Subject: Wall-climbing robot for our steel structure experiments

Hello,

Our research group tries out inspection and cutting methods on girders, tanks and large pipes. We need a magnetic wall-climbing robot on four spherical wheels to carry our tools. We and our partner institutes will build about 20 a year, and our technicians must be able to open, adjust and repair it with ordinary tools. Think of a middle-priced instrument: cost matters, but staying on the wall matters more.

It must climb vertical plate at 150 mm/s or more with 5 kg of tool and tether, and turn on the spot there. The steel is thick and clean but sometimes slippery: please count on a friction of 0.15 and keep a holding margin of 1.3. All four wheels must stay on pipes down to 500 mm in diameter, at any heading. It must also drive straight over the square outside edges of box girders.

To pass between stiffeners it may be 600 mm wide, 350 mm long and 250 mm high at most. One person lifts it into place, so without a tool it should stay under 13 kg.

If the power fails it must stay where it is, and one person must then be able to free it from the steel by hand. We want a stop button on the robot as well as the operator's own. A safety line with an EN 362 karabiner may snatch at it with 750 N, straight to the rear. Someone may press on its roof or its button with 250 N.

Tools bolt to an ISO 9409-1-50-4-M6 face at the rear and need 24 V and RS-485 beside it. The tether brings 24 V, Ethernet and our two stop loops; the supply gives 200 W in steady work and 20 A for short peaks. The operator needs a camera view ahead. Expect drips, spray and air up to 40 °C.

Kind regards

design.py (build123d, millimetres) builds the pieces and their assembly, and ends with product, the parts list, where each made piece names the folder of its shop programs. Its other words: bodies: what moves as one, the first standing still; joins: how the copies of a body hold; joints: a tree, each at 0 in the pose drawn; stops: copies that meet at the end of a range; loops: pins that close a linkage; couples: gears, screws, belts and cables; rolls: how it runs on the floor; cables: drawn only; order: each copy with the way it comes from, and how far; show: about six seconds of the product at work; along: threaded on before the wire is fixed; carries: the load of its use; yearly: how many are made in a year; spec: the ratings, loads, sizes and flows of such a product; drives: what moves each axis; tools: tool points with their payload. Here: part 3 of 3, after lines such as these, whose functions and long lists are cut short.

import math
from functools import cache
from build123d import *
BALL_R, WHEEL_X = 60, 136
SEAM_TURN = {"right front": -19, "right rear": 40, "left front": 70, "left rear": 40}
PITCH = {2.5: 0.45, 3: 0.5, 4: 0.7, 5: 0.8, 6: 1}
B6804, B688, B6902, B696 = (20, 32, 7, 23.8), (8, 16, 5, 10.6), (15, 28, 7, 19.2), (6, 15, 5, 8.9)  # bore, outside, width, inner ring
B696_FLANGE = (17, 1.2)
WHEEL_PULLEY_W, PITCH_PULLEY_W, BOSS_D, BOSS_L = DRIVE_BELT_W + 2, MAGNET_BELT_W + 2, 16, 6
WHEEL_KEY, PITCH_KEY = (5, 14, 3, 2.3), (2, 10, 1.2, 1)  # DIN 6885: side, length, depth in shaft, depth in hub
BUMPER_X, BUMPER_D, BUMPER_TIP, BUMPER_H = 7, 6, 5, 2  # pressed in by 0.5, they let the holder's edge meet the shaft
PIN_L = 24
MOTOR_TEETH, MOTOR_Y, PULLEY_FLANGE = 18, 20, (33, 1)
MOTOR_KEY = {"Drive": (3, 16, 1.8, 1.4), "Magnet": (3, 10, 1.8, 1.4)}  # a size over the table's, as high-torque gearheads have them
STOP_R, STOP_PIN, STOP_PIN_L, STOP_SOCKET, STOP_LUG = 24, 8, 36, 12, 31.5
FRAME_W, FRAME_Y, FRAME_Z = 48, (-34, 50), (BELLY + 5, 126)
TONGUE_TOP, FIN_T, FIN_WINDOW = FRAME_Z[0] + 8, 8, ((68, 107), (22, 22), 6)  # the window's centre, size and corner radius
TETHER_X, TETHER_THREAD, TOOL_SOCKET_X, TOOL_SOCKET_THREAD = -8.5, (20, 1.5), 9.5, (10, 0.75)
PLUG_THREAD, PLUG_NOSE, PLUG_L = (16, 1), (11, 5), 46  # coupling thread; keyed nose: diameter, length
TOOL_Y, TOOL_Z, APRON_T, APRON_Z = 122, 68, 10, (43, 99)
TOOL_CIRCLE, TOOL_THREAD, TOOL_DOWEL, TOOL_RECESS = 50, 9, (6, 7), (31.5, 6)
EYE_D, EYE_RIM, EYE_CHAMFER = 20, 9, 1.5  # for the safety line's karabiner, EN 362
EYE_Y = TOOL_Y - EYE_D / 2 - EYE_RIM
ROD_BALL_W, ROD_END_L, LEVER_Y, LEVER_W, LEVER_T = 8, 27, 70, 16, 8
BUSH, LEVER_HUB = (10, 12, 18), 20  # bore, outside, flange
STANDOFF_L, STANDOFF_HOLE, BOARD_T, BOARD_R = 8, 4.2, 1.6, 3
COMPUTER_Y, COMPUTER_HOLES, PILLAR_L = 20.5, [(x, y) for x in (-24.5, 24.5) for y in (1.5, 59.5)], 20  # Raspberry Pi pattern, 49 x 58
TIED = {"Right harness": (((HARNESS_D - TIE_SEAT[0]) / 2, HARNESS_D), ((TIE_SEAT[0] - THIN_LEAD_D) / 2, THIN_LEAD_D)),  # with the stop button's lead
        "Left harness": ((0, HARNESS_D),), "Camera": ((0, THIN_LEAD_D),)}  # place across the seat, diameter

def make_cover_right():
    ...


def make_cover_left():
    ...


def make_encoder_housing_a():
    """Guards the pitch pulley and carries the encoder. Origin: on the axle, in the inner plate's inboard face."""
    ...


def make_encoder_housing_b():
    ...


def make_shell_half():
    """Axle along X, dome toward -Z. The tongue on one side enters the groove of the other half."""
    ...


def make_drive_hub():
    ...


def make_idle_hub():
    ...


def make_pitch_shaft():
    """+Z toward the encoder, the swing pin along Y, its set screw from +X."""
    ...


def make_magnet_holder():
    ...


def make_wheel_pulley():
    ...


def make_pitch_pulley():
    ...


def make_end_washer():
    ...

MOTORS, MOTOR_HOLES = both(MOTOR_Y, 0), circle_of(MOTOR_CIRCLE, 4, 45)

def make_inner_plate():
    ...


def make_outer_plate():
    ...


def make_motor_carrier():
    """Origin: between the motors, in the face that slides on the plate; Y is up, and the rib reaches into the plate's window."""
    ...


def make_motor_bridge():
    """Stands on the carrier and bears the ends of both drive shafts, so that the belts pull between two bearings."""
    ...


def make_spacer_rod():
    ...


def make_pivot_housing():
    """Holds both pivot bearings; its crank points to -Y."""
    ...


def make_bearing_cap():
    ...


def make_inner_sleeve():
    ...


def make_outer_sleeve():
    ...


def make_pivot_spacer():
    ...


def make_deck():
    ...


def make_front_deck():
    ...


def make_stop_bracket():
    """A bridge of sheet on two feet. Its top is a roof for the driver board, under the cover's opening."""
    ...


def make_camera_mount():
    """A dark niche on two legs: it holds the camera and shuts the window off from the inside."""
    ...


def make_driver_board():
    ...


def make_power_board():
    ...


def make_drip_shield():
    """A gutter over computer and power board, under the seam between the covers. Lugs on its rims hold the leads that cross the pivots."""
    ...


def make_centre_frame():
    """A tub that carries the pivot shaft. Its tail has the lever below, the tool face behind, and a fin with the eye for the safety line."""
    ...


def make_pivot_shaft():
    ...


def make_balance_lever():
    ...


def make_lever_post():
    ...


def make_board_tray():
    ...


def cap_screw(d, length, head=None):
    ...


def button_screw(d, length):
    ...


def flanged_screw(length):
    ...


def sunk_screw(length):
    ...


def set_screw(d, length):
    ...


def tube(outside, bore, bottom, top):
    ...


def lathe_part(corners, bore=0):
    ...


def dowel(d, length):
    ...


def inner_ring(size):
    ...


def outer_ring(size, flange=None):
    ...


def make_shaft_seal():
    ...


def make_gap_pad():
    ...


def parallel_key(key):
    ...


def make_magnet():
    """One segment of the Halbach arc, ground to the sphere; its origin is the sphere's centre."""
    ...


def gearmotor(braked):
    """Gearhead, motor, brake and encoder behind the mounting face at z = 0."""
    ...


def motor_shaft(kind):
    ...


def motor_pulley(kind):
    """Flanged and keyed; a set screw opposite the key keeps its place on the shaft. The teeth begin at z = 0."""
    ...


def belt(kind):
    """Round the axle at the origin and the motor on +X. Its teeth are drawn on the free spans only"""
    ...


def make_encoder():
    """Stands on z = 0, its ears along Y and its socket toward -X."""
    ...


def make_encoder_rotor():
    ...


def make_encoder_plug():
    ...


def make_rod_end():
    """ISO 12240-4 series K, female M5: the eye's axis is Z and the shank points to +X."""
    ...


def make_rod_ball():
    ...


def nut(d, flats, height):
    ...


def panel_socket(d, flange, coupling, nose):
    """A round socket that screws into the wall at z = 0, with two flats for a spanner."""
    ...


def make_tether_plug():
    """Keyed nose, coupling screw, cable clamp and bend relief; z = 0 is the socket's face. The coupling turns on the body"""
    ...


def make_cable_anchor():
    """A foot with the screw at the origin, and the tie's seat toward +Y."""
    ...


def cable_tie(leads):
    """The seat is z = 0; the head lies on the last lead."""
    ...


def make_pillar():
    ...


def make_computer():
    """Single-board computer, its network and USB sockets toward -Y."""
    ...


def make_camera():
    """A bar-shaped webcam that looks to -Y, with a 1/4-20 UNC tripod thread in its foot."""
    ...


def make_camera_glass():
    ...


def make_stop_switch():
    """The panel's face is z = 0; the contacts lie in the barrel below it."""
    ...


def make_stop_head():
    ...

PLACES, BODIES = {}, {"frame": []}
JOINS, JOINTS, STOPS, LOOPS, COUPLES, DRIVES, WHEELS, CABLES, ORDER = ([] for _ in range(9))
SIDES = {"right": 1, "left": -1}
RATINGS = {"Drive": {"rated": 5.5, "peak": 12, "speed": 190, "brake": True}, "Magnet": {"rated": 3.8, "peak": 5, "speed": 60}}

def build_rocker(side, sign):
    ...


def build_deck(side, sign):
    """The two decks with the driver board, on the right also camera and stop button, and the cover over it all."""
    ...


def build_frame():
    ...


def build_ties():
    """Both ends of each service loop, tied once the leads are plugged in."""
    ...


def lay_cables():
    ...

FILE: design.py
def lay_out():
    steps, boards = build_frame()
    rockers = [build_rocker(*side) for side in SIDES.items()]
    decks = [build_deck(*side) for side in SIDES.items()]
    ORDER.extend([*steps, *rockers[0], *rockers[1], *boards, *decks[0][0], *decks[1][0], *build_ties(), *decks[0][1], *decks[1][1]])
    lay_cables()


def copies(piece, shape):
    return [place * shape for place in PLACES[piece]]


lay_out()

if __name__ == "__main__":
    assembly = Compound(children=[
        *copies("Centre frame", make_centre_frame()),  # Centre frame
        *copies("Pivot shaft", make_pivot_shaft()),  # Pivot shaft
        *copies("Pivot spacer", make_pivot_spacer()),  # Pivot spacer
        *copies("Balance lever", make_balance_lever()),  # Balance lever
        *copies("Lever post", make_lever_post()),  # Lever post
        *copies("Board tray", make_board_tray()),  # Board tray
        *copies("Power board", make_power_board()),  # Power board
        *copies("Drip shield", make_drip_shield()),  # Drip shield
        *copies("Inner plate", make_inner_plate()),  # Inner plate
        *copies("Outer plate", make_outer_plate()),  # Outer plate
        *copies("Motor carrier", make_motor_carrier()),  # Motor carrier
        *copies("Motor bridge", make_motor_bridge()),  # Motor bridge
        *copies("Spacer rod", make_spacer_rod()),  # Spacer rod
        *copies("Pivot housing", make_pivot_housing()),  # Pivot housing
        *copies("Bearing cap", make_bearing_cap()),  # Bearing cap
        *copies("Inner sleeve", make_inner_sleeve()),  # Inner sleeve
        *copies("Outer sleeve", make_outer_sleeve()),  # Outer sleeve
        *copies("End washer", make_end_washer()),  # End washer
        *copies("Shell half", make_shell_half()),  # Shell half
        *copies("Drive hub", make_drive_hub()),  # Drive hub
        *copies("Idle hub", make_idle_hub()),  # Idle hub
        *copies("Pitch shaft", make_pitch_shaft()),  # Pitch shaft
        *copies("Magnet holder", make_magnet_holder()),  # Magnet holder
        *copies("Wheel pulley", make_wheel_pulley()),  # Wheel pulley
        *copies("Pitch pulley", make_pitch_pulley()),  # Pitch pulley
        *copies("Encoder housing A", make_encoder_housing_a()),  # Encoder housing A
        *copies("Encoder housing B", make_encoder_housing_b()),  # Encoder housing B
        *copies("Deck", make_deck()),  # Deck
        *copies("Front deck", make_front_deck()),  # Front deck
        *copies("Driver board", make_driver_board()),  # Driver board
        *copies("Camera mount", make_camera_mount()),  # Camera mount
        *copies("Stop bracket", make_stop_bracket()),  # Stop bracket
        *copies("Cover right", make_cover_right()),  # Cover right
        *copies("Cover left", make_cover_left()),  # Cover left
        *copies("Middle magnet", make_magnet()),  # Middle magnet
        *copies("Side magnet", make_magnet()),  # Side magnet
        *copies("Bumper", lathe_part(((BUMPER_TIP / 2, -BUMPER_H), (BUMPER_D / 2, 0)))),  # Bumper
        *copies("Swing pin", dowel(B696[0], PIN_L)),  # Swing pin
        *copies("Stop pin", dowel(STOP_PIN, STOP_PIN_L)),  # Stop pin
        *copies("Swing bearing inner ring", inner_ring(B696)),  # Swing bearing inner ring
        *copies("Swing bearing outer ring", outer_ring(B696, B696_FLANGE)),  # Swing bearing outer ring
        *copies("Pitch bearing inner ring", inner_ring(B688)),  # Pitch bearing inner ring
        *copies("Pitch bearing outer ring", outer_ring(B688)),  # Pitch bearing outer ring
        *copies("Wheel bearing inner ring", inner_ring(B6804)),  # Wheel bearing inner ring
        *copies("Wheel bearing outer ring", outer_ring(B6804)),  # Wheel bearing outer ring
        *copies("Pivot bearing inner ring", inner_ring(B6902)),  # Pivot bearing inner ring
        *copies("Pivot bearing outer ring", outer_ring(B6902)),  # Pivot bearing outer ring
        *copies("Bridge bearing inner ring", inner_ring(B688)),  # Bridge bearing inner ring
        *copies("Bridge bearing outer ring", outer_ring(B688)),  # Bridge bearing outer ring
        *copies("Shaft seal", make_shaft_seal()),  # Shaft seal
        *copies("Wheel key", parallel_key(WHEEL_KEY)),  # Wheel key
        *copies("Pitch key", parallel_key(PITCH_KEY)),  # Pitch key
        *copies("Drive motor key", parallel_key(MOTOR_KEY["Drive"])),  # Drive motor key
        *copies("Magnet motor key", parallel_key(MOTOR_KEY["Magnet"])),  # Magnet motor key
        *copies("Drive gearmotor", gearmotor(True)),  # Drive gearmotor
        *copies("Drive gearmotor shaft", motor_shaft("Drive")),  # Drive gearmotor shaft
        *copies("Magnet gearmotor", gearmotor(False)),  # Magnet gearmotor
        *copies("Magnet gearmotor shaft", motor_shaft("Magnet")),  # Magnet gearmotor shaft
        *copies("Drive motor pulley", motor_pulley("Drive")),  # Drive motor pulley
        *copies("Magnet motor pulley", motor_pulley("Magnet")),  # Magnet motor pulley
        *copies("Drive belt", belt("Drive")),  # Drive belt
        *copies("Magnet belt", belt("Magnet")),  # Magnet belt
        *copies("Encoder", make_encoder()),  # Encoder
        *copies("Encoder rotor", make_encoder_rotor()),  # Encoder rotor
        *copies("Encoder plug", make_encoder_plug()),  # Encoder plug
        *copies("Tie rod", tube(5, 0, -36, 0)),  # Tie rod
        *copies("Lock nut", nut(5, 8, 2.5)),  # Lock nut
        *copies("Rod end", make_rod_end()),  # Rod end
        *copies("Rod end ball", make_rod_ball()),  # Rod end ball
        *copies("Lever bush", lathe_part(((BUSH[1] / 2 - 0.3, -3.5), ((BUSH[1] + 0.04) / 2, -3), ((BUSH[1] + 0.04) / 2, 0), (BUSH[2] / 2, 0), (BUSH[2] / 2, 1)), BUSH[0] + 0.02)),  # Lever bush
        *copies("Tether socket", panel_socket(TETHER_THREAD[0], 23, PLUG_THREAD[0], PLUG_NOSE[0])),  # Tether socket
        *copies("Tether plug", make_tether_plug()),  # Tether plug
        *copies("Tool socket", panel_socket(TOOL_SOCKET_THREAD[0], 12, 8, 5)),  # Tool socket
        *copies("Cable anchor", make_cable_anchor()),  # Cable anchor

        *copies("Right harness cable tie", cable_tie(TIED["Right harness"])),  # Right harness cable tie
        *copies("Left harness cable tie", cable_tie(TIED["Left harness"])),  # Left harness cable tie
        *copies("Camera cable tie", cable_tie(TIED["Camera"])),  # Camera cable tie
        *copies("Computer", make_computer()),  # Computer
        *copies("Pillar", make_pillar()),  # Pillar
        *copies("Camera", make_camera()),  # Camera
        *copies("Camera glass", make_camera_glass()),  # Camera glass
        *copies("Stop switch", make_stop_switch()),  # Stop switch
        *copies("Stop button", make_stop_head()),  # Stop button
        *copies("Stop switch nut", nut(22, 27, 5)),  # Stop switch nut
        *copies("Deck standoff", tube(STANDOFF_HOLE, 3, 0, STANDOFF_L)),  # Deck standoff
        *copies("Thermal pad", make_gap_pad()),  # Thermal pad
        *copies("Tray standoff", tube(STANDOFF_HOLE, 2.5, 0, STANDOFF_L)),  # Tray standoff
        *copies("Cover insert", tube(5, 4, -6, 0)),  # Cover insert
        *copies("Small insert", tube(4, 3, -4, 0)),  # Small insert
        *copies("Hub screw", button_screw(3, 8)),  # Hub screw
        *copies("Motor screw", sunk_screw(8)),  # Motor screw
        *copies("Carrier screw", flanged_screw(10)),  # Carrier screw
        *copies("Jack screw", cap_screw(4, 16)),  # Jack screw
        *copies("Bridge screw", cap_screw(4, 35)),  # Bridge screw
        *copies("Small screw", button_screw(3, 6)),  # Small screw
        *copies("Bracket screw", button_screw(3, 8)),  # Bracket screw
        *copies("Deck screw", button_screw(4, 12)),  # Deck screw
        *copies("Rod end screw", button_screw(5, 16)),  # Rod end screw
        *copies("Board screw", cap_screw(2.5, 6)),  # Board screw
        *copies("Magnet screw", cap_screw(3, 25)),  # Magnet screw
        *copies("Housing post screw", cap_screw(3, 30)),  # Housing post screw
        *copies("Cover screw", cap_screw(4, 8)),  # Cover screw
        *copies("Cap screw", button_screw(4, 16)),  # Cap screw
        *copies("End screw", cap_screw(5, 12)),  # End screw
        *copies("Spacer screw", button_screw(5, 16)),  # Spacer screw
        *copies("Lever screw", cap_screw(5, 20)),  # Lever screw
        *copies("Tripod screw", cap_screw(6.35, 9.5, (9.5, 6.35, 4.76))),  # Tripod screw
        *copies("Boss screw", set_screw(3, 4)),  # Boss screw
        *copies("Pin screw", set_screw(4, 5)),  # Pin screw
        *copies("Pulley screw", set_screw(4, 6)),  # Pulley screw
    ])


def made(name, material, finish):
    return {name: {"folder": name.lower().replace(" ", "_"), "material": material, "finish": finish}}


def bought(name, finish, grams, material="stainless steel 304", *threads):
    return {"bought": name, "finish": finish, "material": material, "grams": grams, **({"threads": list(threads)} if threads else {})}


def thread(male, d, start, end, pitch=None):
    return {"male": male, "d": d, "pitch": pitch or PITCH[d], "from": list(start), "to": list(end)}


AL, HARD_AL, SHEET_AL, BLACK = "aluminium 6061-T6", "aluminium 7075-T6", "aluminium 5052-H32", "black anodised aluminium"
DRIVE_UNIT = "geared DC motor 24 V 30 W, 32 mm high-torque gearhead 166:1 (8 N m, peak 12), keyed 8 mm shaft, with 0.1 N m spring brake and optical encoder"
MAGNET_UNIT = "geared DC motor 24 V 20 W, 32 mm high-torque gearhead 166:1 (8 N m, peak 12), keyed 8 mm shaft, with optical encoder"
ARC_UNIT = "Halbach arc of three bonded 30 degree neodymium magnets N52, nickel plated, the outer two magnetised at 75 degrees to the middle one"
ENCODER_UNIT, STOP_UNIT = "absolute capacitive encoder 14 bit 5 V, 8 mm through bore", "emergency stop button 22 mm, 40 mm head, 2 NC 24 V 3 A, twist release"
CAMERA_UNIT, ROD_UNIT, SWING_UNIT = "USB camera 1080p 5 V 0.5 A", "rod end M5, ISO 12240-4 series K", "flanged ball bearing F696ZZ 6x15x5, stainless"
NOT_MAGNETIC = {"material": "stainless steel 316", "finish": "stainless steel"}
FACE_THREADS = [thread(False, 3, (x, y, 0), (x, y, -6)) for x, y in MOTOR_HOLES]

product = {
    "name": "Magnetic wall-climbing robot with four spherical wheels",
    "yearly": 20,
    "pieces": {
        **made("Centre frame", AL, BLACK), **made("Pivot shaft", HARD_AL, "aluminium"), **made("Balance lever", AL, BLACK),
        **made("Board tray", SHEET_AL, "aluminium"), **made("Power board", "FR4", "green plastic"), **made("Driver board", "FR4", "green plastic"),
        **made("Inner plate", AL, BLACK), **made("Outer plate", AL, BLACK), **made("Spacer rod", AL, "aluminium"),
        **made("Pivot housing", AL, BLACK), **made("Bearing cap", SHEET_AL, "aluminium"), **made("Inner sleeve", AL, "aluminium"),
        **made("Outer sleeve", AL, "aluminium"), **made("End washer", "stainless steel 303", "stainless steel"),
        **made("Lever post", "stainless steel 303", "stainless steel"), **made("Pivot spacer", AL, "aluminium"),
        **made("Motor carrier", AL, BLACK), **made("Motor bridge", AL, BLACK), **made("Front deck", SHEET_AL, BLACK), **made("Drip shield", "PA12", "black plastic"),
        **made("Shell half", HARD_AL, "polished aluminium"), **made("Drive hub", HARD_AL, "aluminium"), **made("Idle hub", HARD_AL, "aluminium"),
        **made("Pitch shaft", "stainless steel 303", "stainless steel"), **made("Magnet holder", AL, "aluminium"),
        **made("Wheel pulley", HARD_AL, "aluminium"), **made("Pitch pulley", HARD_AL, "aluminium"),
        **made("Encoder housing A", "PA12", "#e9e6d2 plastic"), **made("Encoder housing B", "PA12", "#e9e6d2 plastic"),
        **made("Deck", SHEET_AL, BLACK), **made("Camera mount", "PA12", "black plastic"), **made("Stop bracket", SHEET_AL, BLACK),
        **made("Cover right", "PA12", "white paint"), **made("Cover left", "PA12", "white paint"),
        **{name: bought(ARC_UNIT, "nickel", 135, "neodymium") for name in ("Middle magnet", "Side magnet")},
        "Bumper": {"bought": "FOOT 6x2"},
        "Swing pin": {"bought": "ISO2338 6x24", **NOT_MAGNETIC},
        "Stop pin": bought("hardened dowel ISO 8734 8x36", "steel", 14, "bearing steel 100Cr6"),
        "Swing bearing inner ring": bought(SWING_UNIT, "stainless steel", 1),
        "Swing bearing outer ring": bought(SWING_UNIT, "stainless steel", 3),
        **{f"{name} bearing {ring} ring": {"bought": f"BEARING {size}"} for name, size in (("Pitch", 688), ("Bridge", 688), ("Wheel", 6804), ("Pivot", 6902)) for ring in ("inner", "outer")},
        "Shaft seal": bought("radial lip seal 8x14x4, DIN 3760", "black rubber", 1, "rubber NBR"),
        "Wheel key": bought("parallel key 5x5x14, DIN 6885 A", "stainless steel", 2.5),
        "Pitch key": bought("parallel key 2x2x10, DIN 6885 A", "stainless steel", 0.3),
        "Drive motor key": bought("parallel key 3x3x16, DIN 6885 A", "steel", 1, "steel C45"),
        "Magnet motor key": bought("parallel key 3x3x10, DIN 6885 A", "steel", 0.7, "steel C45"),
        "Drive gearmotor": bought(DRIVE_UNIT, "blackened steel", 365, "steel C45", *FACE_THREADS),
        "Drive gearmotor shaft": bought(DRIVE_UNIT, "steel", 15, "steel C45"),
        "Magnet gearmotor": bought(MAGNET_UNIT, "blackened steel", 315, "steel C45", *FACE_THREADS),
        "Magnet gearmotor shaft": bought(MAGNET_UNIT, "steel", 11, "steel C45"),
        **{f"{kind} motor pulley": bought(f"timing pulley HTD 5M, {MOTOR_TEETH} teeth, for {w - 2} mm belt, 8 mm bore with keyway", BLACK, grams, HARD_AL,
                                          thread(False, 4, (-11.5, 0, w / 2), (-4, 0, w / 2)))
           for kind, w, grams in (("Drive", WHEEL_PULLEY_W, 26), ("Magnet", PITCH_PULLEY_W, 18))},
        "Drive belt": bought("high-torque timing belt HTD 325-5M-15, for 570 N", "black rubber", 19, "rubber CR"),
        "Magnet belt": bought("high-torque timing belt HTD 360-5M-9, for 330 N", "black rubber", 13, "rubber CR"),
        "Encoder": bought(ENCODER_UNIT, "black plastic", 10, "PBT-GF30"),
        "Encoder rotor": bought(ENCODER_UNIT, "black plastic", 1, "PBT-GF30"),
        "Encoder plug": bought("keyed right-angle plug, 6 poles", "yellow plastic", 1, "PA6"),
        "Tie rod": {"bought": "ROD M5x36"},
        "Lock nut": {"bought": "ISO4035 M5"},
        "Rod end": bought(ROD_UNIT, "zinc steel", 13, "steel C45", thread(False, 5, (ROD_END_L, 0, 0), (ROD_END_L - 12, 0, 0))),
        "Rod end ball": bought(ROD_UNIT, "steel", 4, "bearing steel 100Cr6"),
        "Lever bush": bought("flanged plain bush 10x12x4.5", "dark grey plastic", 0.5, "acetal (POM)"),
        "Tether socket": bought("keyed screw-locking panel socket IP67, 2 contacts 20 A and 8 of 3 A, M20x1.5, with leads", "nickel", 25, "brass C360",
                                thread(True, TETHER_THREAD[0], (0, 0, 0), (0, 0, -8), TETHER_THREAD[1]),
                                thread(False, PLUG_THREAD[0], (0, 0, 4), (0, 0, 3 - PLUG_NOSE[1]), PLUG_THREAD[1])),
        "Tether plug": bought("keyed screw-locking plug IP67, 2 contacts 20 A and 8 of 3 A, for 10 mm cable", "nickel", 45, "brass C360",
                              thread(True, PLUG_THREAD[0], (0, 0, 0), (0, 0, -PLUG_NOSE[1]), PLUG_THREAD[1])),
        "Tool socket": bought("keyed panel socket M8 IP67, 4 poles 4 A, M10x0.75, with leads", "nickel", 6, "brass C360",
                              thread(True, TOOL_SOCKET_THREAD[0], (0, 0, 0), (0, 0, -8), TOOL_SOCKET_THREAD[1])),
        "Cable anchor": bought("screw-on anchor 19x10x5 for a 2.5 mm cable tie, M3 hole", "black plastic", 0.6, "PA6"),
        **{f"{name} cable tie": bought("cable tie 2.5x100, cut flush", "black plastic", 0.2, "PA6") for name in TIED},
        "Carrier screw": bought("flanged button head screw ISO 7380-2 M4x10", "blackened steel", 1.7, "bolt steel 23MnB4", thread(True, 4, (0, 0, 0), (0, 0, -10))),
        "Thermal pad": bought("soft thermal gap pad 25x16x6, 3 W/mK, insulating, self-adhesive on one side", "grey rubber", 7, "silicone"),
        "Computer": bought("single-board computer 5 V 6 W, Raspberry Pi 4 B, conformally coated", "green plastic", 46, "FR4"),
        "Pillar": bought("hexagon pillar M2.5x20, male and female", "brass", 3, "brass C360",
                         thread(True, 2.5, (0, 0, 0), (0, 0, -6)), thread(False, 2.5, (0, 0, PILLAR_L), (0, 0, PILLAR_L - 7))),
        "Camera": bought(CAMERA_UNIT, "black plastic", 70, "ABS", thread(False, 6.35, (0, 0, -15), (0, 0, -7), 1.27)),
        "Camera glass": bought(CAMERA_UNIT, "#2b2628 plastic", 2, "glass"),
        "Stop switch": bought(STOP_UNIT, "black plastic", 35, "PA6", thread(True, 22, (0, 0, 0), (0, 0, -14), 1)),
        "Stop button": bought(STOP_UNIT, "#e0203a plastic", 12, "PA6"),
        "Stop switch nut": bought("panel nut M22x1", "black plastic", 2, "PA6", thread(False, 22, (0, 0, 0), (0, 0, 5), 1)),
        "Tripod screw": bought("socket screw 1/4-20 UNC x 3/8", "stainless steel", 5, "stainless steel 304", thread(True, 6.35, (0, 0, 0), (0, 0, -9.5), 1.27)),
        **{name: {"bought": size, **NOT_MAGNETIC} for name, size in {"Hub screw": "ISO7380 M3x8", "Magnet screw": "ISO4762 M3x25", "Pin screw": "ISO4026 M4x5"}.items()},
        **{name: {"bought": size} for name, size in {
            "Deck standoff": "STANDOFF M3x8", "Tray standoff": "STANDOFF M2.5x8", "Cover insert": "INSERT M4x6", "Small insert": "INSERT M3x4",
            "Motor screw": "ISO10642 M3x8", "Jack screw": "ISO4762 M4x16", "Bridge screw": "ISO4762 M4x35", "Small screw": "ISO7380 M3x6", "Bracket screw": "ISO7380 M3x8",
            "Deck screw": "ISO7380 M4x12", "Rod end screw": "ISO7380 M5x16", "Board screw": "ISO4762 M2.5x6",
            "Housing post screw": "ISO4762 M3x30", "Cover screw": "ISO4762 M4x8", "Cap screw": "ISO7380 M4x16", "End screw": "ISO4762 M5x12",
            "Spacer screw": "ISO7380 M5x16", "Lever screw": "ISO4762 M5x20", "Boss screw": "ISO4026 M3x4", "Pulley screw": "ISO4026 M4x6"}.items()},
    },
    "bodies": BODIES,
    "joins": JOINS,
    "joints": JOINTS,
    "stops": STOPS,
    "loops": LOOPS,
    "couples": COUPLES,
    "drives": DRIVES,
    "rolls": {"along": [0, -1, 0], "wheels": WHEELS},
    "tools": [{"on": "Centre frame-1", "at": [0, TOOL_Y, TOOL_Z], "payload_kg": 5}],
    "carries": [{"on": ["Centre frame-1"], "newtons": 50}],
    "cables": CABLES,
    "order": ORDER,
    "show": [
        {"move": {"roll": 250}, "seconds": 1.6},
        {"move": {f"{name} magnet pitch": -90 if "front" in name else 90 for name in SEAM_TURN}, "seconds": 1.5},
        {"move": {f"{name} magnet pitch": 0 for name in SEAM_TURN}, "seconds": 1.5},
        {"move": {"right rocker": 10, **{f"{name} magnet swing": 30 * SIDES[name.split()[0]] for name in SEAM_TURN}}, "seconds": 1},
        {"move": {"right rocker": 0, **{f"{name} magnet swing": 0 for name in SEAM_TURN}}, "seconds": 1},
        {"move": {"roll": 0}, "seconds": 1.6},
    ],
    "spec": {"grams": 10000, "volts": 24, "watts": 200, "mates": [["Centre frame-1", f"PCD {TOOL_CIRCLE}"]], "loads": [
        {"on": "Middle magnet-1", "newtons": 450, "way": [0, 0, -1]},  # on thick, clean steel
        {"on": "Stop switch-1", "newtons": 250, "way": [0, 0, -1]},
        {"on": "Cover left-1", "newtons": 250, "way": [0, 0, -1], "at": [-WHEEL_X, 10, 211]},
        {"on": "Centre frame-1", "newtons": 750, "way": [0, 1, 0], "at": [(FRAME_W - FIN_T) / 2, EYE_Y + EYE_D / 2, FRAME_Z[1]]},  # a snatch of the safety line
        {"joint": "right rocker", "newton_metres": 24},
        {"joint": "right front wheel", "newton_metres": RATINGS["Drive"]["peak"]},
    ]},
}
